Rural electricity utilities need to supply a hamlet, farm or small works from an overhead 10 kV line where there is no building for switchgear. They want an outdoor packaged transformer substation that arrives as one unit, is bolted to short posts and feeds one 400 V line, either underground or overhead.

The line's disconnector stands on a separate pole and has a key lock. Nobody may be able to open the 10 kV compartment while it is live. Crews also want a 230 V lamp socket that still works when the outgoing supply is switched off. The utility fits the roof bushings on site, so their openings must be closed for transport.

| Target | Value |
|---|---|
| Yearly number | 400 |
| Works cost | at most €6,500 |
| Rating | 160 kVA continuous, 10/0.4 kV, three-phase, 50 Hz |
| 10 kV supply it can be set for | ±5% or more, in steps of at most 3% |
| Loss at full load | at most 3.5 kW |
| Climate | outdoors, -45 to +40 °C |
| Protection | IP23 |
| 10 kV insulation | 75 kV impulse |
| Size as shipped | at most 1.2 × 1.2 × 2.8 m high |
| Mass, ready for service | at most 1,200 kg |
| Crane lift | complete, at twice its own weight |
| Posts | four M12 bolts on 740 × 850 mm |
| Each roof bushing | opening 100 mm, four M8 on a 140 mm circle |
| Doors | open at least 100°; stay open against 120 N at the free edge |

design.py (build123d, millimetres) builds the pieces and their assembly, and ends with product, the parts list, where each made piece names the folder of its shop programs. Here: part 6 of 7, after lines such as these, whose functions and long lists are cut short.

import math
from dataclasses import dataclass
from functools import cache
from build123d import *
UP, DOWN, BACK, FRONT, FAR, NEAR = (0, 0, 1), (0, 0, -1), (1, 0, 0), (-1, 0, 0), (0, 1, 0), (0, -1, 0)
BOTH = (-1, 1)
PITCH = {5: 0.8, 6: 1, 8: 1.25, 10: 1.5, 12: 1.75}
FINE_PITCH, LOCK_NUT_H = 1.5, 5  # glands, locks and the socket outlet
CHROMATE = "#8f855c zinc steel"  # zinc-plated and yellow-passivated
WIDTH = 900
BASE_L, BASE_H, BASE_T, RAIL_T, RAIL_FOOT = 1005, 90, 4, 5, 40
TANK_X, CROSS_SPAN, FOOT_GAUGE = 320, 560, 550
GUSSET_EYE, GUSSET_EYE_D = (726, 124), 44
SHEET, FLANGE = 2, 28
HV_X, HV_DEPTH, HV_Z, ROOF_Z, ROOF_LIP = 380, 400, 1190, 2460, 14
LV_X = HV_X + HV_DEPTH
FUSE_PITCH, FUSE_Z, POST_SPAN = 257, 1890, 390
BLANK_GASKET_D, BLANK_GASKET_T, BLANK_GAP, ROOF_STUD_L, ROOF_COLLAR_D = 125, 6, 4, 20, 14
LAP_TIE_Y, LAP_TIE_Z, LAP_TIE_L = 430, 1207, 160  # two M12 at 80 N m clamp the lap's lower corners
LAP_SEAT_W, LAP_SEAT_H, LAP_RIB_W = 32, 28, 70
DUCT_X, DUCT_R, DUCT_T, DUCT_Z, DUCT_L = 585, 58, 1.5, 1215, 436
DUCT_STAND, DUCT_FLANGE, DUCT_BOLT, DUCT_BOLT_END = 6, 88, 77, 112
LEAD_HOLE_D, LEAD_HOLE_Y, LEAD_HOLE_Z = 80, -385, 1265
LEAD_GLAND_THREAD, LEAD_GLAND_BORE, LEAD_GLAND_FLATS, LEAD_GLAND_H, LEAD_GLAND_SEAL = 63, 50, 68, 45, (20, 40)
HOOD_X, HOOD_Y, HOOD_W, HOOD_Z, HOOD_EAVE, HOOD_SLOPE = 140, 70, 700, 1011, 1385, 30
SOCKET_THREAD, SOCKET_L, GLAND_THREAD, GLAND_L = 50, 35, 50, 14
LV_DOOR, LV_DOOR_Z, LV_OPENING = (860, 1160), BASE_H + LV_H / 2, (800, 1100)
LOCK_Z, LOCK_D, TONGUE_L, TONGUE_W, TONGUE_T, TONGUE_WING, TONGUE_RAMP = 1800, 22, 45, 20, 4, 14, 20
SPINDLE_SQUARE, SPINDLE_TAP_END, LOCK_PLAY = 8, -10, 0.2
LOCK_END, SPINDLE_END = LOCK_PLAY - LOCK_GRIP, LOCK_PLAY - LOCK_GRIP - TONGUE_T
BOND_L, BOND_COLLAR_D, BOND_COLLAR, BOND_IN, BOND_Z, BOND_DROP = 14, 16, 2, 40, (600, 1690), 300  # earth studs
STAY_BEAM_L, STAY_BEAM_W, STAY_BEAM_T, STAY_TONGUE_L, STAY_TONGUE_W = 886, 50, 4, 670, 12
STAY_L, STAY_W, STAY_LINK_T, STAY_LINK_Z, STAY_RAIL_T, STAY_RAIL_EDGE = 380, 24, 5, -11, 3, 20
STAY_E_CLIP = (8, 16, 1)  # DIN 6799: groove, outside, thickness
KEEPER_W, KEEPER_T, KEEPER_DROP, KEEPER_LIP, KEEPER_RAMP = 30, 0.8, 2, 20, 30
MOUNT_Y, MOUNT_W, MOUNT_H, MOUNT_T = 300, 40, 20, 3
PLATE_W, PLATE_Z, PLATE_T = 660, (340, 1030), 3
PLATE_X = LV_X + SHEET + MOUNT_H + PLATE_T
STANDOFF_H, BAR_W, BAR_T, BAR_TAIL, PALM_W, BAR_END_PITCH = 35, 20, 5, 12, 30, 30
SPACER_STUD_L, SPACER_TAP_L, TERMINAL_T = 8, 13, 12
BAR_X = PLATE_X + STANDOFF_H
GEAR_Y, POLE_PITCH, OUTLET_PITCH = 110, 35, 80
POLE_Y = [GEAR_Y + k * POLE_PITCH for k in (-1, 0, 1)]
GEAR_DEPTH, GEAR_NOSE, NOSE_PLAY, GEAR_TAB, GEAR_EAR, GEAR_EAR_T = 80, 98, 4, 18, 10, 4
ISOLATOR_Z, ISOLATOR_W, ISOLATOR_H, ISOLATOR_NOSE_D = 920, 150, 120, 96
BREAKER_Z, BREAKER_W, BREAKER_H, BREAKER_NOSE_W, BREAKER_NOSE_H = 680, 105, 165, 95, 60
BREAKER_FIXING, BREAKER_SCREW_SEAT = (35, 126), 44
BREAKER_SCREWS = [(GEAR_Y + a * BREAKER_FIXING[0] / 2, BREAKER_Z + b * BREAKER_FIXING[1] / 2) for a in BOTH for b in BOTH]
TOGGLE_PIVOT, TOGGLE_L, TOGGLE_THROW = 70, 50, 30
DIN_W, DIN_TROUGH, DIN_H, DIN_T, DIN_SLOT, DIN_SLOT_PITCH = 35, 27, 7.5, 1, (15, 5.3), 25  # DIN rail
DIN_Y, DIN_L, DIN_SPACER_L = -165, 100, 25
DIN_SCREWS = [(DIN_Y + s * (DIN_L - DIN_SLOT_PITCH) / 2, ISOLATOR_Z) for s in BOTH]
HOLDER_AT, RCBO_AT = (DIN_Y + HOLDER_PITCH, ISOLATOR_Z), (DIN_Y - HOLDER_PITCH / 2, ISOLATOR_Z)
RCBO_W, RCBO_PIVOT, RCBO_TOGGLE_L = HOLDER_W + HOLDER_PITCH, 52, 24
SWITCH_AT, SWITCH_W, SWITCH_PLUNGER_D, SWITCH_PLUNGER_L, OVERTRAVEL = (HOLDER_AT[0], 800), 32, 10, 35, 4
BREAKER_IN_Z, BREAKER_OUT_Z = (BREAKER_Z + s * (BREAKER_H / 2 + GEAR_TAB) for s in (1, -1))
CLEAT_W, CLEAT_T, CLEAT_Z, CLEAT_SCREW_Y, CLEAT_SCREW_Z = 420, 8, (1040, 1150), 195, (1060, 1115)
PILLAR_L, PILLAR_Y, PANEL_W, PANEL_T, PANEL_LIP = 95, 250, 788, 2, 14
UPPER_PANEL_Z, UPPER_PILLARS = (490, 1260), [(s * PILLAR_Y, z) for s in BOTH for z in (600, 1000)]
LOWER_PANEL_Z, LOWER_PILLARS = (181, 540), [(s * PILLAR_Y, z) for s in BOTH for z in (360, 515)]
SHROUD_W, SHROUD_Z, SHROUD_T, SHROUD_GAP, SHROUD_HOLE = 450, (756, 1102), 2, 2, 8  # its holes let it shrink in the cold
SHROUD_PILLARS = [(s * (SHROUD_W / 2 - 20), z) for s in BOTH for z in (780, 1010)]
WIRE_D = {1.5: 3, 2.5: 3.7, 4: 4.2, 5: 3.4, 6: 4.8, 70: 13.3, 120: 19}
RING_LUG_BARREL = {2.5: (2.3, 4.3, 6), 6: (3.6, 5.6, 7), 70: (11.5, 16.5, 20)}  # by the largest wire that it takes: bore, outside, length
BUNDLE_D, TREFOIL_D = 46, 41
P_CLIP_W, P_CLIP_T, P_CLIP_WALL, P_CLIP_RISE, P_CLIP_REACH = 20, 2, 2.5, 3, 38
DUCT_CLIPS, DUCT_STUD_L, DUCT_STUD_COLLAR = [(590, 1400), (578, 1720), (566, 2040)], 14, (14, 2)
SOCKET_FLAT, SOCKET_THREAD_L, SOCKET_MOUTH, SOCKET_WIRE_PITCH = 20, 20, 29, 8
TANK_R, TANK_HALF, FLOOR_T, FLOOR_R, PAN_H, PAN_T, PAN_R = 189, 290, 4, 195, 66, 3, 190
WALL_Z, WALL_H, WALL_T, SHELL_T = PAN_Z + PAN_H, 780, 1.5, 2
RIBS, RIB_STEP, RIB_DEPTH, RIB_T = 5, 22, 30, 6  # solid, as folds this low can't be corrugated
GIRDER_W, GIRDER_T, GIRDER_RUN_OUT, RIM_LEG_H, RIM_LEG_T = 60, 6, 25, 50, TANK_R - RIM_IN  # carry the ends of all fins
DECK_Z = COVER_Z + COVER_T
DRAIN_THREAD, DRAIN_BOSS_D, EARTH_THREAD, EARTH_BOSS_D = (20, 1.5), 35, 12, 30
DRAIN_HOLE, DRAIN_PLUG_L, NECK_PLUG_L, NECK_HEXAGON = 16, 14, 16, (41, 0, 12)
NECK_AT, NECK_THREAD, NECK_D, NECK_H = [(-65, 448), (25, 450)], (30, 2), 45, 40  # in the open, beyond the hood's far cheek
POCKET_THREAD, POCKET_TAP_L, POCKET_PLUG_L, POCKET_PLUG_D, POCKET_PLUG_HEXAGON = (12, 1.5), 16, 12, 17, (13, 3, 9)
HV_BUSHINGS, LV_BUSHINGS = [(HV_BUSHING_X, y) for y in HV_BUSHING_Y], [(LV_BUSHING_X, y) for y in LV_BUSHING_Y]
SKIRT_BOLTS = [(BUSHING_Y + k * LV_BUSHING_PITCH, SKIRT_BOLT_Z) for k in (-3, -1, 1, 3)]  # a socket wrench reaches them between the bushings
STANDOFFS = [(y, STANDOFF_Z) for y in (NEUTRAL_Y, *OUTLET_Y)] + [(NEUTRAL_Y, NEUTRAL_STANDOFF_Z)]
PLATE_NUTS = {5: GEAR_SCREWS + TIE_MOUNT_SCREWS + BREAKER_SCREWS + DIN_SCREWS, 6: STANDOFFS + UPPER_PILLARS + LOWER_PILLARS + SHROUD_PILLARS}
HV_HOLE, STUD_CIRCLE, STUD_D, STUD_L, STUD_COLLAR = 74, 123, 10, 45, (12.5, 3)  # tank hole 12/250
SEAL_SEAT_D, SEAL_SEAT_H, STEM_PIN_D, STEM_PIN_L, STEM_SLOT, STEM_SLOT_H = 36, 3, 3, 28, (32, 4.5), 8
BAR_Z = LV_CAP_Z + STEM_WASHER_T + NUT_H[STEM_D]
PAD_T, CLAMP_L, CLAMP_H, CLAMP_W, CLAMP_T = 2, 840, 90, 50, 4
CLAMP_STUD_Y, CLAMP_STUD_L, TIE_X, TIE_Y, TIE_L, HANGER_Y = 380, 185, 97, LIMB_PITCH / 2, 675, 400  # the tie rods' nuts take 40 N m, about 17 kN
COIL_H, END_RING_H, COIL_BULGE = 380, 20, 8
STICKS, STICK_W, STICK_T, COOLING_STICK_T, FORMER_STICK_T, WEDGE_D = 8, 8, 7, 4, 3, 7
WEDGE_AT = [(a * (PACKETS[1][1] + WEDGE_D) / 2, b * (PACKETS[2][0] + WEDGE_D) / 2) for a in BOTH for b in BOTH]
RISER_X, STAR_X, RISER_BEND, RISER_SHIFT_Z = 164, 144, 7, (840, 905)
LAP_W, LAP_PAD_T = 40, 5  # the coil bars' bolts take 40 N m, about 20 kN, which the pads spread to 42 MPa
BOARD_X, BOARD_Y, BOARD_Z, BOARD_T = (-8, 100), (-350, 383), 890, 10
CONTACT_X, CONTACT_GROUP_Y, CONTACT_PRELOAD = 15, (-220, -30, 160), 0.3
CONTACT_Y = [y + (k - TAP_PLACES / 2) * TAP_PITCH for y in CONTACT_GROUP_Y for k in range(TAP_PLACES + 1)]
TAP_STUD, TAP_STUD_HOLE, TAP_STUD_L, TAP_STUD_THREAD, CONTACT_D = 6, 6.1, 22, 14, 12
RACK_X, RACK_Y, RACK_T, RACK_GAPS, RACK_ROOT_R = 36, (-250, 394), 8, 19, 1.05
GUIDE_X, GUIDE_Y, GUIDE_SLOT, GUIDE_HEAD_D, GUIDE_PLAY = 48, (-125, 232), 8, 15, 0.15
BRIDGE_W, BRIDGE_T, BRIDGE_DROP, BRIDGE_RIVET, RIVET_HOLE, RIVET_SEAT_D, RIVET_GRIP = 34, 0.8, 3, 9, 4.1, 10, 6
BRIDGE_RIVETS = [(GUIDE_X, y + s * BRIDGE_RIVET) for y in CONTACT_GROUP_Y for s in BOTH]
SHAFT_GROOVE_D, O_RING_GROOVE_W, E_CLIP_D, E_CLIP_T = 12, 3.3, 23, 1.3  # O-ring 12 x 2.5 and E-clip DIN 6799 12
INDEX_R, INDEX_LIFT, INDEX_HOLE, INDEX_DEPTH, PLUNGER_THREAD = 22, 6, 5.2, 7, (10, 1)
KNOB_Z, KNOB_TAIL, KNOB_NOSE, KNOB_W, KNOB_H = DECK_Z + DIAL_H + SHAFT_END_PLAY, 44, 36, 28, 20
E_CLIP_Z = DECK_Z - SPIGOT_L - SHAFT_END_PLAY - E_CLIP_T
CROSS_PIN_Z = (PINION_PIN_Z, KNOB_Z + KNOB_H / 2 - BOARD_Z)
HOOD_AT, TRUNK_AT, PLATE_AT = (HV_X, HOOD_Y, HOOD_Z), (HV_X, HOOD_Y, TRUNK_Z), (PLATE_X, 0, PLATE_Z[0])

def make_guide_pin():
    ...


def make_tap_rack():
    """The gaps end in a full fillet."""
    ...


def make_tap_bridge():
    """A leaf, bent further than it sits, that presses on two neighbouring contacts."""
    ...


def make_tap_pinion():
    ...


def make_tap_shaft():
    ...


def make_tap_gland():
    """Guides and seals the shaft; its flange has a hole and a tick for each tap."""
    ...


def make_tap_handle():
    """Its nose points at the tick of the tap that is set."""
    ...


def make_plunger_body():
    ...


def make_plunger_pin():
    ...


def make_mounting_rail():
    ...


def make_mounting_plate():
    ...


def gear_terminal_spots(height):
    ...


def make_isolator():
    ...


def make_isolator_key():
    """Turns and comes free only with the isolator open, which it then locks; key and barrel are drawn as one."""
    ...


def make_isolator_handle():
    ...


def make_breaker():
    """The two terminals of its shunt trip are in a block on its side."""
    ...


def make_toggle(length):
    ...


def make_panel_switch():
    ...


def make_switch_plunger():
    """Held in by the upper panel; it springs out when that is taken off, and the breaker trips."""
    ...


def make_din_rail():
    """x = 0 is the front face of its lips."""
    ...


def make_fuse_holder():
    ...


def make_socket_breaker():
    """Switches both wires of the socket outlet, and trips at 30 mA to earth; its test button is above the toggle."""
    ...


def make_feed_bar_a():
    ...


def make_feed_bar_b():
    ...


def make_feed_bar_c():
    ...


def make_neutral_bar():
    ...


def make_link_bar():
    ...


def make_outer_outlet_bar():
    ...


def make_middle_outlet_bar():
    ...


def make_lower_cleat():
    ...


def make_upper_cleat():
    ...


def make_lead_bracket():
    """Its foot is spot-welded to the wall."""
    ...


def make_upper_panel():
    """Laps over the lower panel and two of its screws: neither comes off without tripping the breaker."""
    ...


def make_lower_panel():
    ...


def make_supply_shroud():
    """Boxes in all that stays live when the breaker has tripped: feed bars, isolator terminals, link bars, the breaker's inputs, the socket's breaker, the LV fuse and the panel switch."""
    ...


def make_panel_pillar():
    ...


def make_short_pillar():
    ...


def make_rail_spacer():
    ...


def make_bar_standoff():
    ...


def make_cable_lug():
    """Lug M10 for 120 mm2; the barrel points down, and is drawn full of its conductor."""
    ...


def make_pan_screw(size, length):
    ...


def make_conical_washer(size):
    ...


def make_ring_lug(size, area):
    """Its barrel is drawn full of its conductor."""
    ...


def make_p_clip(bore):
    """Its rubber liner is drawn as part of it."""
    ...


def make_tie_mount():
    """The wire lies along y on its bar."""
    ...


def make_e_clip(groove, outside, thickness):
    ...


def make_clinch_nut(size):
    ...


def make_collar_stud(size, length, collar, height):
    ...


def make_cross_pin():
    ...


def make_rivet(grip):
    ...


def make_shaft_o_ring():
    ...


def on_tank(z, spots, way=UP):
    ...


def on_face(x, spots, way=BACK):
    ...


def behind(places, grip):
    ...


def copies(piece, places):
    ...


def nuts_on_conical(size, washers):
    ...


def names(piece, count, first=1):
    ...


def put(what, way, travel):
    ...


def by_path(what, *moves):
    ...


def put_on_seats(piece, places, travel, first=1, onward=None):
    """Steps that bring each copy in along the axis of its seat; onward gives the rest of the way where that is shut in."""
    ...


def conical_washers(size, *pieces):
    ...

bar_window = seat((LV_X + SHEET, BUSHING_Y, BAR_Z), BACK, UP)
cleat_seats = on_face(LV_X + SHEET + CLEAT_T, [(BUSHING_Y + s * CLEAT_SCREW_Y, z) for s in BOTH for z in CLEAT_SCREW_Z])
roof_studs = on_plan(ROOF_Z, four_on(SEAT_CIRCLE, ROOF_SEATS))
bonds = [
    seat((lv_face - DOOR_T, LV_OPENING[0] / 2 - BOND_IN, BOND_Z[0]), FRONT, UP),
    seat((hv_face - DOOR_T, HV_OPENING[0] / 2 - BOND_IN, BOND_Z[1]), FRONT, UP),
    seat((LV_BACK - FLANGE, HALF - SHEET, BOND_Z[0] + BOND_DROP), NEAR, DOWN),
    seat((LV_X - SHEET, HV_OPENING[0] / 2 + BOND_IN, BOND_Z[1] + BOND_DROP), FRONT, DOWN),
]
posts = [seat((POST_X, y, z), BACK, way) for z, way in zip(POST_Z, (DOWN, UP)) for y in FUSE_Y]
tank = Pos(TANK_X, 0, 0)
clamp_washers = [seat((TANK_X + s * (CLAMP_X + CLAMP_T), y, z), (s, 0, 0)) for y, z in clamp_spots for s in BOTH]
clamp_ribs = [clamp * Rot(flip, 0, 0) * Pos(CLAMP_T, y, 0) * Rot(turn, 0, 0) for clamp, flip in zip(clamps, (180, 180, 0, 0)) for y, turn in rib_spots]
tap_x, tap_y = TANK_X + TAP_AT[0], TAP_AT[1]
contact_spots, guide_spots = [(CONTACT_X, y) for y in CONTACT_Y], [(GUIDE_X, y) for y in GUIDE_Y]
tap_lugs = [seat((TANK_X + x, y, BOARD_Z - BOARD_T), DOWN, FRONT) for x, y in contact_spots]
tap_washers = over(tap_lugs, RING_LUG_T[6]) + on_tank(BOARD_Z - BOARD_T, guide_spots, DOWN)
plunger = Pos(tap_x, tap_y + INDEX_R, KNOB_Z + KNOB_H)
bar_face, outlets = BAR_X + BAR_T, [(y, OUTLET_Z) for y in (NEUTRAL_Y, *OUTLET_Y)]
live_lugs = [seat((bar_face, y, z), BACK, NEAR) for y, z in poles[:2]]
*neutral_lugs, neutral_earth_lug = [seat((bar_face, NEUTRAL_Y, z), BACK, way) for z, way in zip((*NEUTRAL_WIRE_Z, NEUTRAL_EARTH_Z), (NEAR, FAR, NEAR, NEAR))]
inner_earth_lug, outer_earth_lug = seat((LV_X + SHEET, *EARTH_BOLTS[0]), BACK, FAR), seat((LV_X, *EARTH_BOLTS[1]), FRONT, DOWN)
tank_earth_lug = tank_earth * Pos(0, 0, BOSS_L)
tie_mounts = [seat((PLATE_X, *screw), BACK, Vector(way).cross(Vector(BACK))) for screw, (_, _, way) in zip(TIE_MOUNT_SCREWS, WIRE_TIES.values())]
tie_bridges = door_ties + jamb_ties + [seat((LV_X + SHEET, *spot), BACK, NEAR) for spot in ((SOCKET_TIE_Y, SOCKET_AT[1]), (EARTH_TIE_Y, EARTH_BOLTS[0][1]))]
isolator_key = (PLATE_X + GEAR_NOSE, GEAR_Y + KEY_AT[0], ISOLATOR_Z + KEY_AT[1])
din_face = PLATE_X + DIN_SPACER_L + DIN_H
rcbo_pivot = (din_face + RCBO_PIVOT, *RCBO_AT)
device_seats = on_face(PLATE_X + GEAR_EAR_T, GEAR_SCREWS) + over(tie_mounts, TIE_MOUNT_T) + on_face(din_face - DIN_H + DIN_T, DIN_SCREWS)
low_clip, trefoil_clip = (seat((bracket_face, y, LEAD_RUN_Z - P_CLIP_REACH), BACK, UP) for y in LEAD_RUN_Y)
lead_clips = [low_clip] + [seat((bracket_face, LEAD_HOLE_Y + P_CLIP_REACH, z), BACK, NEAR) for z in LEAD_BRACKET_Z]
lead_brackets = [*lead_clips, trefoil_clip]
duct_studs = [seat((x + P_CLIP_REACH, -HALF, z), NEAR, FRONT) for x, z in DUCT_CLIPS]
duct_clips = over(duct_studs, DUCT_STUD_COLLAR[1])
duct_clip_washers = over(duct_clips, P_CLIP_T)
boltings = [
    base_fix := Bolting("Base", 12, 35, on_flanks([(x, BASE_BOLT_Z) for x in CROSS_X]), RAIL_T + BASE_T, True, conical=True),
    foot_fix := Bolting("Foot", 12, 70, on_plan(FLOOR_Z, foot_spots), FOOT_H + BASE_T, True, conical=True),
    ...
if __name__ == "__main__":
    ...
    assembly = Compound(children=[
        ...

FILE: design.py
        *copies(make_guide_pin(), on_tank(BOARD_Z, guide_spots)),  # Guide pin
        *copies(make_ring_lug(TAP_STUD, 6), tap_lugs),  # Tap lead lug
        *copies(make_conical_washer(TAP_STUD), tap_washers),  # Tap washer
        *nuts_on_conical(TAP_STUD, tap_washers),  # Tap nut
        Pos(TANK_X, 0, BOARD_Z) * make_tap_rack(),  # Tap rack-1
        *[tank * Pos(GUIDE_X, y, BOARD_Z + RACK_T) * make_tap_bridge() for y in CONTACT_GROUP_Y],  # Tap bridge
        *copies(make_rivet(RIVET_GRIP), on_tank(BOARD_Z + RACK_T + BRIDGE_T, BRIDGE_RIVETS)),  # Bridge rivet
        Pos(tap_x, tap_y, BOARD_Z) * make_tap_pinion(),  # Tap pinion-1
        Pos(tap_x, tap_y, BOARD_Z) * make_tap_shaft(),  # Tap shaft-1
        Pos(tap_x, tap_y, DECK_Z) * make_shaft_o_ring(),  # Shaft O-ring-1
        Pos(tap_x, tap_y, E_CLIP_Z) * make_e_clip(SHAFT_GROOVE_D, E_CLIP_D, E_CLIP_T),  # Shaft E-clip-1
        Pos(tap_x, tap_y, DECK_Z) * make_tap_gland(),  # Tap gland-1
        Pos(tap_x, tap_y, KNOB_Z) * make_tap_handle(),  # Tap handle-1
        *copies(make_cross_pin(), on_face(tap_x - KNOB_W / 2, [(tap_y, BOARD_Z + z) for z in CROSS_PIN_Z])),  # Cross pin
        plunger * make_plunger_body(),  # Plunger body-1
        plunger * make_plunger_pin(),  # Plunger pin-1

        *[Pos(PLATE_X - PLATE_T, s * MOUNT_Y, PLATE_Z[0]) * make_mounting_rail() for s in BOTH],  # Mounting rail
        Pos(PLATE_AT) * make_mounting_plate(),  # Mounting plate-1
        *copies(make_clinch_nut(6), behind(plate_fix.seats, PLATE_T + MOUNT_T)),  # Rail clinch nut
        *copies(make_clinch_nut(5), on_face(PLATE_X - PLATE_T, PLATE_NUTS[5], FRONT)),  # Device clinch nut
        *copies(make_clinch_nut(6), on_face(PLATE_X - PLATE_T, PLATE_NUTS[6], FRONT)),  # Pillar clinch nut
        Pos(PLATE_X, GEAR_Y, ISOLATOR_Z) * make_isolator(),  # Isolator-1
        Pos(PLATE_X + GEAR_NOSE, GEAR_Y, ISOLATOR_Z) * make_isolator_handle(),  # Isolator handle-1
        Pos(isolator_key) * make_isolator_key(),  # Isolator key-1
        Pos(PLATE_X, GEAR_Y, BREAKER_Z) * make_breaker(),  # Breaker-1
        Pos(PLATE_X + TOGGLE_PIVOT, GEAR_Y, BREAKER_Z) * Rot(0, -TOGGLE_THROW / 2, 0) * make_toggle(TOGGLE_L),  # Breaker toggle-1
        *copies(make_pan_screw(5, 50), on_face(PLATE_X + BREAKER_SCREW_SEAT, BREAKER_SCREWS)),  # Breaker screw
        Pos(PLATE_X, *SWITCH_AT) * make_panel_switch(),  # Panel switch-1
        Pos(PLATE_X + PILLAR_L, *SWITCH_AT) * make_switch_plunger(),  # Switch plunger-1
        *copies(make_rail_spacer(), on_face(PLATE_X, DIN_SCREWS)),  # Rail spacer
        Pos(din_face, DIN_Y, ISOLATOR_Z) * make_din_rail(),  # DIN rail-1
        Pos(din_face, *HOLDER_AT) * make_fuse_holder(),  # LV fuse-1
        Pos(din_face, *RCBO_AT) * make_socket_breaker(),  # Socket breaker-1
        Pos(rcbo_pivot) * Rot(0, -TOGGLE_THROW / 2, 0) * make_toggle(RCBO_TOGGLE_L),  # Socket breaker toggle-1
        *copies(make_tie_mount(), tie_mounts),  # Tie mount
        *copies(make_pan_screw(5, 10), device_seats),  # Device screw
        *copies(make_bar_standoff(), on_face(PLATE_X, STANDOFFS)),  # Bar standoff
        tank * Pos(*LV_BUSHINGS[0], BAR_Z) * make_neutral_bar(),  # Neutral bar-1
        tank * Pos(*LV_BUSHINGS[1], BAR_Z) * make_feed_bar_a(),  # Feed bar A-1
        tank * Pos(*LV_BUSHINGS[2], BAR_Z) * make_feed_bar_b(),  # Feed bar B-1
        tank * Pos(*LV_BUSHINGS[3], BAR_Z) * make_feed_bar_c(),  # Feed bar C-1
        *[Pos(BAR_X, y, BREAKER_IN_Z) * make_link_bar() for y in POLE_Y],  # Link bar
        *[Pos(BAR_X + BAR_T / 2, y, BREAKER_OUT_Z) * Rot(0, 0, turn) * make_outer_outlet_bar() for y, turn in zip(POLE_Y[::2], (0, 180))],  # Outer outlet bar
        Pos(BAR_X + BAR_T / 2, GEAR_Y, BREAKER_OUT_Z) * make_middle_outlet_bar(),  # Middle outlet bar-1
        *[Pos(bar_face, *spot) * make_cable_lug() for spot in outlets],  # Cable lug
        *copies(make_ring_lug(8, 6), live_lugs),  # Live wire lug
        neutral_lugs[0] * make_ring_lug(6, 6),  # Neutral wire lug-1
        *copies(make_ring_lug(6, 2.5), neutral_lugs[1:]),  # Small wire lug
        neutral_earth_lug * make_ring_lug(8, 70),  # Neutral earth lug-1
        *copies(make_ring_lug(12, 70), [inner_earth_lug, outer_earth_lug, tank_earth_lug]),  # Earth lug
        *copies(make_lead_bracket(), lead_brackets),  # Lead bracket
        *copies(make_clinch_nut(6), behind(lead_brackets, MOUNT_T)),  # Bracket clinch nut
        *copies(make_p_clip(BUNDLE_D), lead_clips + duct_clips),  # Lead clip
        trefoil_clip * make_p_clip(TREFOIL_D),  # Trefoil clip-1
        *copies(make_collar_stud(6, DUCT_STUD_L, *DUCT_STUD_COLLAR), duct_studs),  # Duct clip stud
        *copies(make_conical_washer(6), duct_clip_washers),  # Duct clip washer
        *nuts_on_conical(6, duct_clip_washers),  # Duct clip nut
        bar_window * make_lower_cleat(),  # Lower cleat-1
        bar_window * make_upper_cleat(),  # Upper cleat-1
        *copies(make_clinch_nut(6), behind(cleat_seats, CLEAT_T + SHEET)),  # Cleat clinch nut
        *copies(make_panel_pillar(), on_face(PLATE_X, UPPER_PILLARS)),  # Panel pillar
        *copies(make_short_pillar(), on_face(PLATE_X, LOWER_PILLARS + SHROUD_PILLARS)),  # Short pillar
        Pos(PLATE_X + GEAR_DEPTH + SHROUD_T, 0, sum(SHROUD_Z) / 2) * make_supply_shroud(),  # Supply shroud-1
        Pos(PLATE_X + PILLAR_L, 0, LV_DOOR_Z) * make_upper_panel(),  # Upper panel-1
        Pos(PLATE_X + GEAR_DEPTH, 0, LV_DOOR_Z) * make_lower_panel(),  # Lower panel-1

        *base_fix.bolts(),  # Base bolt
        *base_fix.washers(),  # Base washer
        *base_fix.nuts(),  # Base nut
        *foot_fix.bolts(),  # Foot bolt
        *foot_fix.washers(),  # Foot washer
        *foot_fix.nuts(),  # Foot nut
        *upright_fix.bolts(),  # Upright bolt
        *upright_fix.washers(),  # Upright washer
        *upright_fix.nuts(),  # Upright nut
        *brace_fix.bolts(),  # Brace bolt
        *brace_fix.washers(),  # Brace washer
        *brace_fix.nuts(),  # Brace nut
        *side_fix.bolts(),  # Line bracket bolt
        *side_fix.washers(),  # Line bracket washer
        *side_fix.nuts(),  # Line bracket nut
        *floor_fix.bolts(),  # HV floor bolt
        *floor_fix.washers(),  # HV floor washer
        *floor_fix.nuts(),  # HV floor nut
        *lap_fix.bolts(),  # Cabinet bolt
        *lap_fix.washers(),  # Cabinet washer
        *lap_fix.nuts(),  # Cabinet nut
        *lap_tie_fix.bolts(),  # Lap tie bolt
        *lap_tie_fix.washers(),  # Lap tie washer
        *lap_tie_fix.nuts(),  # Lap tie nut
        *arrester_fix.bolts(),  # Arrester earth bolt
        *arrester_fix.washers(),  # Arrester earth washer
        *arrester_fix.nuts(),  # Arrester earth nut
        *earth_fix.bolts(),  # Earth bolt
        *earth_fix.washers(),  # Earth washer
        *earth_fix.nuts(),  # Earth nut
        *tank_earth_fix.bolts(),  # Tank earth bolt
        *tank_earth_fix.washers(),  # Tank earth washer
        *duct_fix.bolts(),  # Duct bolt
        *duct_fix.washers(),  # Duct washer
        *duct_fix.nuts(),  # Duct nut
        *line_fix.bolts(),  # Line terminal bolt
        *line_fix.washers(),  # Line terminal washer
        *line_fix.nuts(),  # Line terminal nut
        *hood_fix.bolts(),  # Hood screw
        *hood_fix.washers(),  # Hood washer
        *tongue_fix.bolts(),  # Tongue screw
        *tongue_fix.washers(),  # Tongue washer
        *post_fix.bolts(),  # Insulator bolt
        *post_fix.washers(),  # Insulator washer
        *clip_fix.bolts(),  # Fuse clip bolt
        *clip_fix.washers(),  # Fuse clip washer
        *cover_fix.bolts(),  # Cover bolt
        *cover_fix.washers(),  # Cover washer
        *cover_fix.nuts(),  # Cover nut
        *cover_earth_fix.bolts(),  # Cover earth bolt
        *cover_earth_fix.washers(),  # Cover earth washer
        *cover_earth_fix.nuts(),  # Cover earth nut
        *lead_fix.bolts(),  # Lead cleat bolt
        *lead_fix.washers(),  # Lead cleat washer
        *lead_fix.nuts(),  # Lead cleat nut
        *core_earth_fix.bolts(),  # Core earth bolt
        *core_earth_fix.washers(),  # Core earth washer
        *core_earth_fix.nuts(),  # Core earth nut
        *coil_bar_fix.bolts(),  # Coil bar bolt
        *coil_bar_fix.washers(),  # Coil bar washer
        *coil_bar_fix.nuts(),  # Coil bar nut
        *board_fix.bolts(),  # Tap board bolt
        *board_fix.washers(),  # Tap board washer
        *plate_fix.bolts(),  # Mounting plate screw
        *plate_fix.washers(),  # Mounting plate washer
        *pole_fix.bolts(),  # Pole bolt
        *pole_fix.washers(),  # Pole washer
        *standoff_fix.bolts(),  # Standoff bolt
        *standoff_fix.washers(),  # Standoff washer
        *neutral_fix.bolts(),  # Neutral earth bolt
        *neutral_fix.washers(),  # Neutral earth washer
        *neutral_fix.nuts(),  # Neutral earth nut
        *wire_fix.bolts(),  # Neutral wire bolt
        *wire_fix.washers(),  # Neutral wire washer
        *wire_fix.nuts(),  # Neutral wire nut
        *bundle_fix.bolts(),  # Lead clip screw
        *bundle_fix.washers(),  # Lead clip washer
        *outlet_fix.bolts(),  # Outlet bolt
        *outlet_fix.washers(),  # Outlet washer
        *outlet_fix.nuts(),  # Outlet nut
        *cleat_fix.bolts(),  # Cleat bolt
        *cleat_fix.washers(),  # Cleat washer
        *panel_fix.bolts(),  # Panel screw
        *panel_fix.washers(),  # Panel washer
        *guard_fix.bolts(),  # Guard screw
        *guard_fix.washers(),  # Guard washer
        *drip_fix.bolts(),  # Drip plate bolt
        *drip_fix.washers(),  # Drip plate washer
        *skirt_fix.bolts(),  # Skirt bolt
        *skirt_fix.washers(),  # Skirt washer
    ])

    GREY, BLACK, ZINC, GLAZE, RUBBER = "#c4c1c9 paint", "#26272b paint", "zinc steel", "#5a2d1b paint", "black rubber"
    SHEET_STEEL, STEEL, STAINLESS, TINNED = "steel DC01", "mild steel S235", "stainless steel 304", "tin"
    ISOLATOR, CATCH = "three-pole load-break isolating switch 400 V 250 A with trapped-key lock", "quarter-turn catch with detent and key-locking lever handle"
    SOCKET = "earthed panel socket outlet 230 V 16 A, CEE 7/3, IP55, with self-closing spring lid and seals"
    RCBO = "two-pole residual-current circuit breaker with overcurrent trip (RCBO), 230 V C16, 30 mA, 10 kA"

    def made(material, finish, *pieces, **words):
        return {name: {"folder": name.lower().replace(" ", "_"), "material": material, "finish": finish, **words} for name in pieces}

    def bought(sold_as, finish, *pieces, **words):
        return {name: {"bought": sold_as, "finish": finish, **words} for name in pieces}

    def thread(male, size, start, end, pitch=None):
        """Between two points, or two heights on the piece's z axis."""
        start, end = ([0, 0, p] if isinstance(p, (int, float)) else list(p) for p in (start, end))
        return {"male": male, "d": size, "pitch": pitch or PITCH[size], "from": start, "to": end}

    def tapped(size, spots, start, end):
        return [thread(False, size, (start, y, z), (end, y, z)) for y, z in spots]

    def spacer_threads(size, length):
        return [thread(True, size, 0, -SPACER_STUD_L), thread(False, size, length, length - SPACER_TAP_L)]

    pieces = {
        **made("structural steel S355", GREY, "Near rail", "Far rail"),
        **made(STEEL, GREY, "Cross member", "Near gusset", "Far gusset", "Near upright", "Far upright", "Brace", "Lashing loop", "Arrester bracket", "Earth bracket", "Sling hook", "Hook bar", "Hood hook"),
        **made(SHEET_STEEL, GREY, "LV shell", "LV frame rail", "LV floor", "LV roof", "LV door", "Near trunk side", "Far trunk side", "Trunk floor", "Upper panel", "Lower panel"),
        **made(SHEET_STEEL, GREY, "HV shell", "HV rear wall", "Long door lip", "Short door lip", "HV floor", "HV roof", "HV door", "Blanking plate", "Drip ledge", "Lap flashing"),
        **made(SHEET_STEEL, GREY, "Lead duct", "Duct strap", "Hood", "Near hood cheek", "Far hood cheek", "LV door stiffener", "HV door stiffener"),
        **made(SHEET_STEEL, GREY, "Trunk skirt", "Wire cover", "Wire cover lid", "Drip plate", "Tie bridge"),
        **made("galvanised steel DX51D", ZINC, "Mounting plate"),
        **made(STEEL, GREY, "Mounting rail", "Lead bracket", "Hinge backing", "Hook backing", "Stay beam", "Stay rail", "Lap gusset", "Lap seat", "Lap rib"),
        **made("stainless spring steel 301", "stainless steel", "Stay spring", flexible=True),
        **made("structural steel S355", ZINC, "Tongue"),
        **made(STEEL, ZINC, "Stay link", "Stay pin", "Fuse stop", "Bushing ring", "Coil bar pad"),
        **made("aluminium 5052-H32", "#d9a21b paint", "Warning plate"),
        **made("aluminium 5052-H32", "aluminium", "Rating plate"),
        **made("PC V0", "clear", "Supply shroud"),
        **made("foam", RUBBER, "Roof gasket"),  # closed-cell EPDM
        **made("rubber NBR", RUBBER, "Cover gasket", "HV bushing gasket", "LV bushing gasket", "Stem seal", "Core cushion"),
        **made("porcelain", GLAZE, "Post insulator", "HV porcelain", "LV porcelain", "LV inner porcelain"),
        **made("free-cutting steel 11SMnPb30", ZINC, "Foot insert", "Head insert"),
        **made("cement", "cement", "Insert cement"),
        **made("beryllium copper", "silver", "Fuse clip", flexible=True),  # mill-hardened spring strip
        **made("phosphor bronze", "silver", "Tap bridge", flexible=True),
        **made("aluminium 1350", TINNED, "Entry link", "HV link A", "HV link B", "HV link C", "LV riser A", "LV riser B", "LV riser C", "Star bar", "Start bar", "Finish bar"),
        **made("copper ETP", TINNED, "Neutral bar", "Feed bar A", "Feed bar B", "Feed bar C", "Link bar", "Outer outlet bar", "Middle outlet bar", "LV stem", "Core earth strip", "Cover earth link"),
        **made("GPO-3 laminate", "#9c2a22 plastic", "Lower cleat", "Upper cleat"),
        **made(STEEL, BLACK, "Fin wall", "Deep fin panel", "Shallow fin panel", "Wall girder", "Rim leg"),
        **made(SHEET_STEEL, BLACK, "End shell"),
        **made(STEEL, BLACK, "Tank foot", "Foot sleeve", "Tank floor", "Pan end", "Pan front", "Pan rear", "End rib", "Fin rod", "Rib rod", "Tank rim", "Tie down loop", "Gasket stop", "Locating pin"),
        **made(STEEL, BLACK, "Tank cover", "Lifting lug", "Thermometer pocket", "Hanger", "Board post", "Earth boss", "Drain boss", "Cover neck"),
        **made(STAINLESS, "stainless steel", "Tap gland", "Stay pivot"),
        **made("structural steel S355", "#8a3b22 paint", "Yoke clamp"),
        **made(STEEL, "#8a3b22 paint", "Clamp rib", "Yoke strap"),
        **made("brass C360", "brass", "Bushing cap", "Guide pin", "Tap pinion"),
        **made("brass C360", TINNED, "HV stem"),
        **made("brass C360", "silver", "Tap contact"),
        **made("brass C260", "brass", "Stem washer", "Riser pad"),
        **made("grain-oriented electrical steel", "dark grey paint", "Lower yoke", "Outer limb", "Middle limb", "Top yoke"),
        **made("aluminium winding", "#c9a56a plastic", "LV winding"),
        **made("aluminium winding", "#9a4a26 plastic", "Inner HV winding", "HV winding"),
        **made("insulation winding", "#b58a52 plastic", "Coil former", "Barrier cylinder", "Inner end ring", "End ring"),
        **made("pressboard", "#b58a52 plastic", "Yoke pad", "Strap pad", "Yoke shield", "Phase barrier", "Collar cushion", "Stem cushion", "Cover cushion"),
        **made("laminated pressboard", "#b58a52 plastic", "Duct stick", "Cooling stick", "Former stick", "Lead cleat"),
        **made("beech", "beech", "Limb wedge"),
        **made("densified wood", "beech", "Coil block"),
        **made("G10 laminate", "#8a8f4e plastic", "Tap board", "Tap rack"),
        **made("stainless steel 303", "stainless steel", "Tap shaft"),
        **made("aluminium 6061-T6", "aluminium", "Tap handle"),
        **{name: words for bolting in boltings for name, words in bolting.pieces().items()},
        **bought("ISO7045 M5x10", CHROMATE, "Device screw"),
        **bought("ISO7045 M5x50", CHROMATE, "Breaker screw"),
        **bought("CLINCH M5", ZINC, "Device clinch nut"),
        **bought("CLINCH M6", ZINC, "Hood clinch nut", "Cleat clinch nut", "Bracket clinch nut", "Rail clinch nut", "Pillar clinch nut", "Floor clinch nut", "Skirt clinch nut"),
        **bought("ISO4032 M6", CHROMATE, "Earth stud nut", "Tap nut", "Duct clip nut"),
        **bought("ISO4032 M8", CHROMATE, "Roof nut"),
        **bought("ISO4032 M10", CHROMATE, "Bushing nut"),
        **bought("ISO4032 M12", CHROMATE, "Clamp nut", "Tie nut", "Hanger nut", "Setting nut"),
        **bought("ISO4032 M12", "brass", "Stem nut", "Terminal nut", "Riser nut", "Line lead nut"),
        **bought("ISO7089 M10", CHROMATE, "Bushing washer", "Earth link washer"),
        **conical_washers(12, "Terminal washer", "Riser washer", "Line lead washer", "Clamp washer", "Tie washer", "Hanger washer"),
        **conical_washers(8, "Roof washer"),
        **conical_washers(6, "Tap washer", "Earth stud washer", "Duct clip washer"),
        **bought("tinned ring lug 6 mm2 M6", TINNED, "Tap lead lug", "Door bond lug", "Neutral wire lug", material="copper", grams=2),
        **bought("tinned ring lug 6 mm2 M8", TINNED, "Live wire lug", material="copper", grams=3),
        **bought("tinned ring lug 2.5 mm2 M6", TINNED, "Small wire lug", material="copper", grams=1.5),
        **bought("tinned ring lug 70 mm2 M8", TINNED, "Neutral earth lug", material="copper", grams=30),
        **bought("tinned ring lug 70 mm2 M12", TINNED, "Earth lug", material="copper", grams=36),
        **bought("screw-down cable tie mount M5", "black plastic", "Tie mount", material="PA6 V0", grams=1),
        **bought(f"rubber-lined stainless P-clip DIN 3016, {BUNDLE_D} x {P_CLIP_W}, M6", "stainless steel", "Lead clip", material=STAINLESS, grams=50),
        **bought(f"rubber-lined stainless P-clip DIN 3016, {TREFOIL_D} x {P_CLIP_W}, M6", "stainless steel", "Trefoil clip", material=STAINLESS, grams=46),
        **bought(f"weld stud M6 x {DUCT_STUD_L} with collar", "stainless steel", "Duct clip stud", material=STAINLESS, grams=5, threads=[thread(True, 6, DUCT_STUD_COLLAR[1], DUCT_STUD_L)]),
        **bought("tinned ring lug 6 mm2 M12", TINNED, "Line lead lug", material="copper", grams=4),
        **bought(f"DIN6799 {SHAFT_GROOVE_D}", "blackened steel", "Shaft E-clip"),
        **bought(f"DIN6799 {STAY_E_CLIP[0]}", ZINC, "Stay E-clip"),
        **bought(f"weld stud M8 x {ROOF_STUD_L} with collar", "stainless steel", "Roof stud", material=STAINLESS, grams=11, threads=[thread(True, 8, BLANK_GAP, ROOF_STUD_L)]),
        **bought("earthing weld stud M6 with collar", "stainless steel", "Earth stud", material=STAINLESS, grams=6, threads=[thread(True, 6, BOND_COLLAR, BOND_L)]),
        **bought(f"weld stud ISO 13918, M{STUD_D} x {STUD_L}", "stainless steel", "Bushing stud", material=STAINLESS, grams=23, threads=[thread(True, STUD_D, STUD_COLLAR[1], STUD_L)]),
        **bought(f"ROD M12x{CLAMP_STUD_L}", "steel", "Clamp stud"),
        **bought(f"ROD M12x{TIE_L}", "steel", "Tie rod"),
        **bought(f"slotted spring pin ISO 8752, 4 x {KNOB_W}", "steel", "Cross pin", material="spring steel", grams=2),
        **bought(f"slotted spring pin ISO 8752, {STEM_PIN_D} x {STEM_PIN_L}", "steel", "Stem pin", material="spring steel", grams=1),
        **bought(f"RIVET 4x{RIVET_GRIP}", "copper", "Bridge rivet"),

        **bought(f"RIVET 4x{STAY_RAIL_T + KEEPER_T}", ZINC, "Stay rivet"),
        **bought("ORING 12x2.5", RUBBER, "Shaft O-ring", material="rubber NBR"),
        **bought("oil drain plug M20 x 1.5 with sealing ring", "brass", "Drain plug", material="brass", grams=85, threads=[thread(True, DRAIN_THREAD[0], 0, -DRAIN_PLUG_L, DRAIN_THREAD[1])]),
        **bought("screw plug DIN 910 M12 x 1.5 with sealing ring", "brass", "Pocket plug", material="brass", grams=24, threads=[thread(True, POCKET_THREAD[0], 0, -POCKET_PLUG_L, POCKET_THREAD[1])]),
        **bought("oil filler cap with pressure and vacuum relief valve 0.3 bar and silica-gel breather, M30 x 2", "brass", "Filler relief valve", material="brass", grams=380, threads=[thread(True, NECK_THREAD[0], 0, -NECK_PLUG_L, NECK_THREAD[1])]),
        **bought("float oil level gauge M30 x 2", "clear", "Oil level gauge", material="PA6", grams=140, threads=[thread(True, NECK_THREAD[0], 0, -NECK_PLUG_L, NECK_THREAD[1])]),
        **bought("HV fuse cartridge 10 kV 20 A, sand-filled, 55 x 412", "#e9e6dc paint", "Fuse", material="porcelain", grams=1900),
        **bought(ISOLATOR, "dark grey plastic", "Isolator", material="BMC", grams=2300, threads=tapped(8, gear_terminal_spots(ISOLATOR_H), STANDOFF_H, STANDOFF_H - TERMINAL_T)),
        **bought(ISOLATOR, "#c0281e plastic", "Isolator handle", material="PA6-GF30 V0", grams=70),
        **bought(ISOLATOR, "chrome", "Isolator key", material="zinc", grams=40),
        **bought("three-pole circuit breaker 400 V 250 A with 230 V shunt trip and auxiliary switch", "dark grey plastic", "Breaker", material="BMC", grams=2600, threads=tapped(8, gear_terminal_spots(BREAKER_H), STANDOFF_H, STANDOFF_H - TERMINAL_T)),
        **bought("three-pole circuit breaker 400 V 250 A with 230 V shunt trip and auxiliary switch", "black plastic", "Breaker toggle", material="PA6-GF30 V0", grams=15),
        **bought("plunger limit switch 230 V 6 A", "dark grey plastic", "Panel switch", material="PA6-GF30 V0", grams=115),
        **bought("plunger limit switch 230 V 6 A", "black plastic", "Switch plunger", material="PA6-GF30 V0", grams=4),
        **bought("one-pole fuse holder with cartridge 10 x 38, gG 4 A, 400 V", "grey plastic", "LV fuse", material="PA6-GF30 V0", grams=70),
        **bought(RCBO, "grey plastic", "Socket breaker", material="PA6-GF30 V0", grams=210),
        **bought(RCBO, "black plastic", "Socket breaker toggle", material="PA6-GF30 V0", grams=7),
        **bought(f"slotted DIN rail {DIN_W} x {DIN_H}, {DIN_L} long", ZINC, "DIN rail", material=STEEL, grams=33),
        **bought(f"hexagon spacer M5 x {DIN_SPACER_L}", ZINC, "Rail spacer", material=STEEL, grams=16, threads=spacer_threads(5, DIN_SPACER_L)),
        **bought(SOCKET, "black plastic", "Socket outlet", material="PA6 V0", grams=90, threads=[thread(True, SOCKET_THREAD, 0, -SOCKET_THREAD_L, FINE_PITCH)]),
        **bought(SOCKET, "black plastic", "Socket lid", material="PA6 V0", grams=13),
        **bought(SOCKET, RUBBER, "Socket gasket", "Socket lid seal", material="rubber EPDM", grams=3),
        **bought("lock nut M50 x 1.5", "black plastic", "Socket nut", material="PA6", grams=8, threads=[thread(False, SOCKET_THREAD, 0, LOCK_NUT_H, FINE_PITCH)]),
        **bought("cable gland M50 x 1.5", "grey plastic", "Cable gland", material="PA6", grams=85, threads=[thread(True, GLAND_THREAD, 0, -GLAND_L, FINE_PITCH)]),
        **bought("lock nut M50 x 1.5", "grey plastic", "Gland nut", material="PA6", grams=8, threads=[thread(False, GLAND_THREAD, 0, LOCK_NUT_H, FINE_PITCH)]),
        **bought("blind grommet 40", RUBBER, "Blind grommet", material="rubber EPDM", grams=12),
        **bought(f"membrane grommet {LEAD_HOLE_D} for a wall of 2", RUBBER, "Duct grommet", material="rubber EPDM", grams=20),
        **bought(f"cable gland M63 x 1.5, IP66, with sealing ring and insert 4 x {math.ceil(WIRE_D[120])}", "grey plastic", "Lead gland", material="PA6", grams=130, threads=[thread(True, LEAD_GLAND_THREAD, 0, -GLAND_L, FINE_PITCH)]),
        **bought("lock nut M63 x 1.5", "grey plastic", "Lead gland nut", material="PA6", grams=11, threads=[thread(False, LEAD_GLAND_THREAD, 0, LOCK_NUT_H, FINE_PITCH)]),
        **bought("covered terminal block, four poles, 400 V 250 A", "dark grey plastic", "Line terminal", material="PA6-GF30 V0", grams=850),
        **bought("tinned cable lug 120 mm2 M10", TINNED, "Cable lug", material="copper", grams=75),
        **bought("busbar standoff insulator 35, M6", "#9c2a22 plastic", "Bar standoff", material="BMC", grams=50, threads=spacer_threads(6, STANDOFF_H)),
        **bought("hexagon spacer M6 x 95", ZINC, "Panel pillar", material=STEEL, grams=105, threads=spacer_threads(6, PILLAR_L)),
        **bought(f"hexagon spacer M6 x {GEAR_DEPTH}", ZINC, "Short pillar", material=STEEL, grams=90, threads=spacer_threads(6, GEAR_DEPTH)),
        **bought("self-adhesive EPDM foam strip 20 x 6, 3.8 m", RUBBER, "LV door seal", material="foam", grams=70),
        **bought("self-adhesive EPDM foam strip 20 x 6, 2.3 m", RUBBER, "HV door seal", material="foam", grams=42),
        **bought("weld-on hinge 14 x 80 with drive-in pin", GREY, "Frame knuckle", "Door knuckle", "Hinge pin", material=STEEL, grams=39),
        **bought(CATCH, "black paint", "Catch body", material="zinc", grams=48, threads=[thread(True, LOCK_D, 0, LOCK_END, FINE_PITCH)]),
        **bought(CATCH, "black paint", "Catch handle", material="zinc", grams=170, threads=[thread(False, 6, SPINDLE_END, SPINDLE_TAP_END)]),
        **bought("trapped-key quarter-turn lock", "chrome", "Lock body", material="zinc", grams=48, threads=[thread(True, LOCK_D, 0, LOCK_END, FINE_PITCH)]),
        **bought("trapped-key quarter-turn lock", "chrome", "Lock barrel", material="zinc", grams=70, threads=[thread(False, 6, SPINDLE_END, SPINDLE_TAP_END)]),
        **bought("lock nut M22 x 1.5", ZINC, "Lock nut", material=STEEL, grams=10, threads=[thread(False, LOCK_D, 0, LOCK_NUT_H, FINE_PITCH)]),
        **bought("spring index plunger M10 x 1, pin 5", ZINC, "Plunger body", material=STEEL, grams=18, threads=[thread(True, PLUNGER_THREAD[0], 0, 1 - KNOB_H, PLUNGER_THREAD[1])]),
        **bought("spring index plunger M10 x 1, pin 5", "black plastic", "Plunger pin", material=STEEL, grams=12),
    }

    def join(how, base, *others):
        """Each of the others, a copy or a list of copies, to the base."""
        return [[copy, base, how] for other in others for copy in ([other] if isinstance(other, str) else other)]

    def paired(how, first, second):
        """The first copies shared out evenly among the second."""
        return [[copy, second[k * len(second) // len(first)], how] for k, copy in enumerate(first)]

    plate_nuts = names("Device clinch nut", len(PLATE_NUTS[5])) + names("Pillar clinch nut", len(PLATE_NUTS[6]))
    risers = [f"LV riser {phase}-1" for phase in "ABC"]
    lv_windings, barriers, inner_windings, hv_windings = (names(piece, 3) for piece in ("LV winding", "Barrier cylinder", "Inner HV winding", "HV winding"))
    thin_sticks, stems = names("Former stick", 3 * STICKS) + names("Cooling stick", 3 * STICKS), names("HV stem", 3) + names("LV stem", 4)
    pan = ["Pan front-1", "Pan end-1", "Pan rear-1", "Pan end-2"]
    wall_ring = [name for k in (1, 2) for name in (f"Fin wall-{k}", f"Deep fin panel-{2 * k - 1}", f"Shallow fin panel-{2 * k - 1}", f"End shell-{k}", f"Shallow fin panel-{2 * k}", f"Deep fin panel-{2 * k}")]
    joins = [
        # Cabinets: MIG seams, spot welds on the laps, and arc-welded studs; the corners of roofs and doors are welded shut too
        *join("weld", "Near rail-1", "Near gusset-1", "LV shell-1"),
        *join("weld", "Far rail-1", "Far gusset-1", "LV shell-1"),
        *join("weld", "LV shell-1", "LV floor-1", "LV roof-1", names("LV frame rail", 2), names("Mounting rail", 2), "Near gusset-1", "Far gusset-1", "Near upright-1", "Far upright-1"),
        *join("weld", "LV shell-1", "Near trunk side-1", "Far trunk side-1", names("Lashing loop", 2, 3), names("Frame knuckle", 2), names("Lead bracket", len(lead_brackets)), "Earth stud-3", "Stay beam-1", "Hinge backing-1"),
        *paired("weld", names("LV frame rail", 2), ["LV floor-1", "LV roof-1"]),
        *join("weld", "Trunk floor-1", "Near trunk side-1", "Far trunk side-1"),
        *join("weld", "HV shell-1", "HV rear wall-1", "HV floor-1", "HV roof-1", names("Arrester bracket", 3), "Earth bracket-1", "Drip ledge-1", names("Sling hook", 2), names("Hook backing", 2), names("Lashing loop", 2)),
        *join("weld", "HV rear wall-1", names("Long door lip", 2), names("Short door lip", 2), names("Frame knuckle", 2, 3), "Earth stud-4", "Stay beam-2", "Hinge backing-2", "Lap flashing-1"),
        *paired("weld", names("Hook bar", 2), names("Sling hook", 2)),
        *join("weld", "Wire cover-1", "HV floor-1", "HV shell-1", "HV rear wall-1"),
        *join("weld", "Wire cover lid-1", "Wire cover-1", "HV shell-1", "HV rear wall-1"),
        *[joined for wall in ("HV floor-1", "HV rear wall-1") for joined in join("weld", wall, names("Lap gusset", 4))],  # beside these, both flanges are seam-welded to the shell
        *join("weld", "LV shell-1", names("Lap gusset", 6, 5)),
        *join("weld", "LV roof-1", names("Lap gusset", 2, 9)),
        *[joined for k, first in enumerate((1, 2, 5, 6), 1) for joined in join("weld", f"Lap seat-{k}", f"Lap gusset-{first}", f"Lap gusset-{first + 2}")],
        *join("weld", "Lap rib-1", "HV rear wall-1", "HV shell-1"),
        *join("weld", "HV roof-1", names("Roof stud", len(roof_studs))),
        *join("weld", "HV shell-1", names("Duct clip stud", len(duct_studs))),
        *paired("weld", names("Tie bridge", len(tie_bridges)), ["LV door-1", "HV door-1", "LV shell-1", "HV rear wall-1", "LV shell-1", "LV shell-1"]),
        *join("weld", "Lead duct-1", names("Duct strap", 2)),
        *join("weld", "Lead duct-2", names("Duct strap", 2, 2)),
        *join("weld", "Hood-1", "Near hood cheek-1", "Far hood cheek-1"),
        *paired("weld", names("Hood hook", 2), ["Near hood cheek-1", "Far hood cheek-1"]),
        *join("weld", "LV door-1", names("LV door stiffener", 2), names("Door knuckle", 2), "Earth stud-1"),
        *join("weld", "HV door-1", names("HV door stiffener", 2), names("Door knuckle", 2, 3), "Earth stud-2"),
        *paired("weld", names("Stay beam", 2) + names("Stay rail", 2), ["LV frame rail-2", "Long door lip-2", "LV door-1", "HV door-1"]),
        *paired("weld", names("Stay pivot", 2) + names("Stay pin", 2), names("Stay beam", 2) + names("Stay link", 2)),
        *paired("press", names("Hinge pin", 4), names("Frame knuckle", 4)),  # the pins are knurled, and drawn at the size of their holes
        *join("press", "Hood-1", names("Hood clinch nut", 2)),
        *join("press", "HV floor-1", names("Floor clinch nut", 2)),
        *join("press", "Trunk floor-1", names("Skirt clinch nut", len(SKIRT_BOLTS))),
        *join("press", "LV shell-1", names("Cleat clinch nut", 4)),
        *paired("press", names("Bracket clinch nut", len(lead_brackets)), names("Lead bracket", len(lead_brackets))),
        *paired("press", names("Rail clinch nut", 4), names("Mounting rail", 2)),
        *join("press", "Mounting plate-1", plate_nuts),
        *join("snap", "DIN rail-1", "LV fuse-1", "Socket breaker-1"),
        *paired("glue", ["Warning plate-1", "Rating plate-1", "LV door seal-1", "HV door seal-1"], ["Hood-1", "Fin wall-1", "LV door-1", "HV door-1"]),
        *join("glue", "Socket lid-1", "Socket lid seal-1"),
        # The inserts are cemented into their porcelain; fuses spring into their clips
        *paired("glue", names("Insert cement", 12), names("Post insulator", 6) * 2),
        *paired("glue", names("Foot insert", 6) + names("Head insert", 6), names("Insert cement", 12)),
        *paired("snap", names("Fuse", 3) * 2, names("Fuse clip", 6)),
        # Tank and cover: oil-tight MIG seams
        *join("weld", "Tank floor-1", names("Tank foot", 2), names("Locating pin", 4), pan),
        *paired("weld", names("Foot sleeve", 4), names("Tank foot", 2)),
        *paired("weld", pan, pan[1:] + pan[:1]),
        *paired("weld", wall_ring, wall_ring[1:] + wall_ring[:1]),
        *paired("weld", wall_ring, [pan[0], *[pan[1]] * 5, pan[2], *[pan[3]] * 5]),
        *join("weld", "Tank rim-1", wall_ring, names("Rim leg", 2), names("Gasket stop", 2), names("Tie down loop", 4)),
        *paired("weld", names("End rib", 2 * RIBS), names("End shell", 2)),
        *paired("weld", names("Fin rod", 4), names("Fin wall", 2)),
        *join("weld", "Rim leg-1", wall_ring[-2:], wall_ring[:3]),
        *join("weld", "Rim leg-2", wall_ring[4:9]),
        *join("weld", "Wall girder-1", wall_ring[-3:], wall_ring[:4]),
        *join("weld", "Wall girder-2", wall_ring[3:10]),
        *[joined for k in range(4) for joined in join("weld", f"Rib rod-{k + 1}", names("End rib", RIBS, 1 + k // 2 * RIBS))],
        *join("weld", "Pan rear-1", "Drain boss-1", "Earth boss-1"),
        *join("weld", "Tank cover-1", names("Lifting lug", 2), names("Cover neck", 2), "Thermometer pocket-1", "Tap gland-1", names("Bushing stud", 12), names("Hanger", 4), names("Board post", 4), "Earth stud-5"),
        # Coils: the glue is oil-proof adhesive on pressboard and resin-dotted paper in the windings; the bars are cold-welded to the foil
        *paired("glue", thin_sticks, names("Coil former", 3) + inner_windings),
        *paired("glue", thin_sticks, lv_windings + hv_windings),
        *paired("glue", names("Limb wedge", 3 * len(WEDGE_AT)), names("Coil former", 3)),
        *paired("glue", names("Duct stick", 3 * STICKS), lv_windings),
        *paired("glue", names("Duct stick", 3 * STICKS), barriers),
        *paired("glue", inner_windings + names("Inner end ring", 6), barriers * 3),
        *paired("glue", names("End ring", 6), hv_windings * 2),
        *paired("glue", names("Yoke shield", 4), ["Lower yoke-1", "Top yoke-1"]),
        *paired("glue", names("Phase barrier", 2), names("Yoke shield", 2)),
        *paired("glue", names("Coil block", 24), lv_windings * 2),
        *paired("weld", names("Clamp rib", len(clamp_ribs)), names("Yoke clamp", 4)),
        *paired("glue", names("Yoke pad", 4), names("Yoke clamp", 4)),
        *paired("glue", names("Strap pad", 4), names("Yoke strap", 4)),
        *paired("weld", names("Start bar", 3) + names("Finish bar", 3), lv_windings * 2),
        *join("press", "Tap shaft-1", names("Cross pin", 2)),  # spring pins, drawn at the size of their holes
        *paired("press", names("Stem pin", len(stems)), stems),
    ]

    def out_by(**stations):
        """A way out, along one axis after another, to these coordinates."""
        return lambda at: [[to - now if axis == name else 0 for name, now in zip("xyz", at)] for axis, to in stations.items()]

    def by_the_door(at):
        return out_by(y=0, z=FUSE_Z if at.X < LV_X else min(at.Z, HV_Z), x=BASE_L + 100)(at)

    def round_the_beam(at):
        aside = Vector(-2 * STAY_BEAM_W, 0, 0)
        return [aside, *by_the_door(at + aside)]

    def round_the_rib(at):
        aside = Vector(-LAP_RIB_W, 0, 0)
        return [aside, *by_the_door(at + aside)]

    def past_the_posts(at):
        aside = Vector(DUCT_X + DUCT_BOLT - at.X, 0, 0)
        return [aside, *by_the_door(at + aside)]

    def over_the_lug(at):
        aside = Vector(RING_LUG_BARREL[70][1], 0, 0)
        return [aside, *by_the_door(at + aside)]

    def past_the_upright(at):
        return out_by(x=GUSSET_EYE[0], y=math.copysign(WIDTH, at.Y))(at)

    def from_the_corner(at):
        """The near tie bolt comes up through the hand hole, the far one through the hood's opening."""
        return out_by(y=LEAD_HOLE_Y, x=DUCT_X, z=HV_Z - 50)(at) + [(0, -200, 0)] if at.Y < 0 else out_by(y=HOOD_Y, z=HOOD_EAVE, x=-LAP_TIE_L)(at)

    def off_the_tank(at):
        return [Vector(at.X - TANK_X, at.Y - max(-TANK_HALF, min(at.Y, TANK_HALF))).normalized() * 200]

    def along_the_clamp(at):
        return [(0, math.copysign(CLAMP_L / 2, at.Y), 0)]

    def past_the_clamp(at):
        """Aside from a lap, up between the upper clamp and the star bar, and out at the end."""
        return [(0, LAP_W, 0), *out_by(x=TANK_X + STAR_X - 2 * BAR_T - 2, z=RISER_SHIFT_Z[0] + PALM_W, y=WIDTH)(at)]

    def group(name, *steps):
        return {"group": name, "steps": list(steps)}

    def clamp_steps(level):
        first = 2 * level + 1
        return [
            put(names("Yoke pad", 2, first), FAR, WIDTH),
            *[put(f"@clamp {k}", FAR, WIDTH) for k in (first, first + 1)],
            put(names("Clamp stud", 2, first), FRONT, CLAMP_STUD_L + 40),
            *[step for piece in ("Clamp washer", "Clamp nut") for step in put_on_seats(piece, clamp_washers[4 * level:4 * level + 4], 40, 4 * level + 1)],
        ]

    def coil_steps(k):
        """The foil is wedged on the former, and each further layer is wound on the one before; the bars and the holes for the star leads are wound in."""

        def wound(*copies):
            return {"put": list(copies), "in_place": "wound"}

        def sticks(piece, ring):
            return put(names(piece, STICKS, 1 + (ring - 1) * STICKS), UP, COIL_H + 20)

        return [
            {"put": [f"LV winding-{k}"]}, put([f"Start bar-{k}", f"Finish bar-{k}"], UP, COIL_H + 20), put(f"Coil former-{k}", DOWN, COIL_H + 20), sticks("Former stick", k),
            sticks("Duct stick", k), wound(f"Barrier cylinder-{k}"), wound(f"Inner end ring-{k}", f"Inner end ring-{k + 3}"), wound(f"Inner HV winding-{k}"),
            sticks("Cooling stick", k), wound(f"End ring-{k}", f"End ring-{k + 3}"), wound(f"HV winding-{k}"),
        ]

    def insulator_steps(k):
        foot, head = ({"put": [f"Insert cement-{n}"], "in_place": "poured"} for n in (k, k + len(posts)))
        return [{"put": [f"Post insulator-{k}"]}, put(f"Foot insert-{k}", FRONT, 40), foot, put(f"Head insert-{k}", BACK, 40), head]

    def bond_steps(k, onward=None):
        return [step for piece in ("Door bond lug", "Earth stud washer", "Earth stud nut") for step in put_on_seats(piece, bonds[k - 1:k], 20, k, onward)]

    def hinge_steps(k):
        return [put([f"{piece}-{n}" for piece in ("Door knuckle", "Frame knuckle", "Hinge pin")], FAR, 20) for n in (2 * k - 1, 2 * k)]

    def keeper_steps(k):
        return [put(f"Stay spring-{k}", FRONT, 40), put(names("Stay rivet", 2, 2 * k - 1), UP, 20)]

    def stay_steps(k):
        link = group(f"stay {k}", {"put": [f"Stay link-{k}"]}, put(f"Stay pin-{k}", DOWN, 20))
        return [link, by_path(f"@stay {k}", (0, 0, -20), (100, 0, 0)), put(f"Stay E-clip-{k}", BACK, 60)]

    # Each weldment is coated before anything is screwed, riveted or stuck to it, and a lug is crimped to its lead before it is bolted
    order = [
        group("rim", {"put": ["Tank rim-1"]}, put(names("Gasket stop", 2), UP, 50), put(names("Tie down loop", 4), DOWN, 50)),
        group(
            "tank",
            {"put": ["Tank floor-1"]}, put(names("Tank foot", 2), DOWN, 50), put(names("Foot sleeve", 4), DOWN, 50), put(names("Locating pin", 4), UP, 50),
            *[put(name, UP, 100) for name in pan],
            put(["Drain boss-1", "Earth boss-1"], BACK, 50),
            *[put(name, UP, WALL_H + 20) for name in wall_ring], put(names("Wall girder", 2), UP, WALL_H), put(names("Rim leg", 2), UP, 2 * RIM_LEG_H),
            put(names("End rib", RIBS), NEAR, 150), put(names("End rib", RIBS, RIBS + 1), FAR, 150),
            put(names("Rib rod", 2), NEAR, 150), put(names("Rib rod", 2, 3), FAR, 150),
            put(names("Fin rod", 2), FRONT, 150), put(names("Fin rod", 2, 3), BACK, 150),
            put("@rim", UP, 50),
            put(names("Core cushion", 4), UP, WIDTH), put("Rating plate-1", FRONT, 20), put("Drain plug-1", BACK, 30),
        ),
        group("tap slider", {"put": ["Tap rack-1"]}, put(names("Tap bridge", 3), UP, 20), put(names("Bridge rivet", 6), UP, 20)),
        group(
            "tap switch",
            {"put": ["Tap board-1"]}, put(names("Tap contact", len(CONTACT_Y)), UP, 40), put("@tap slider", UP, 40),
            put(names("Guide pin", 2), UP, 40), *[put(names(piece, 2, len(tap_lugs) + 1), DOWN, 20) for piece in ("Tap washer", "Tap nut")],
        ),
        group("tap spindle", {"put": ["Tap shaft-1"]}, put("Shaft O-ring-1", UP, 50), put("Tap handle-1", UP, 30), put("Cross pin-2", BACK, 40)),
        *[group(f"stem {k}", {"put": [name]}, put(f"Stem pin-{k}", BACK, 40)) for k, name in enumerate(stems, 1)],
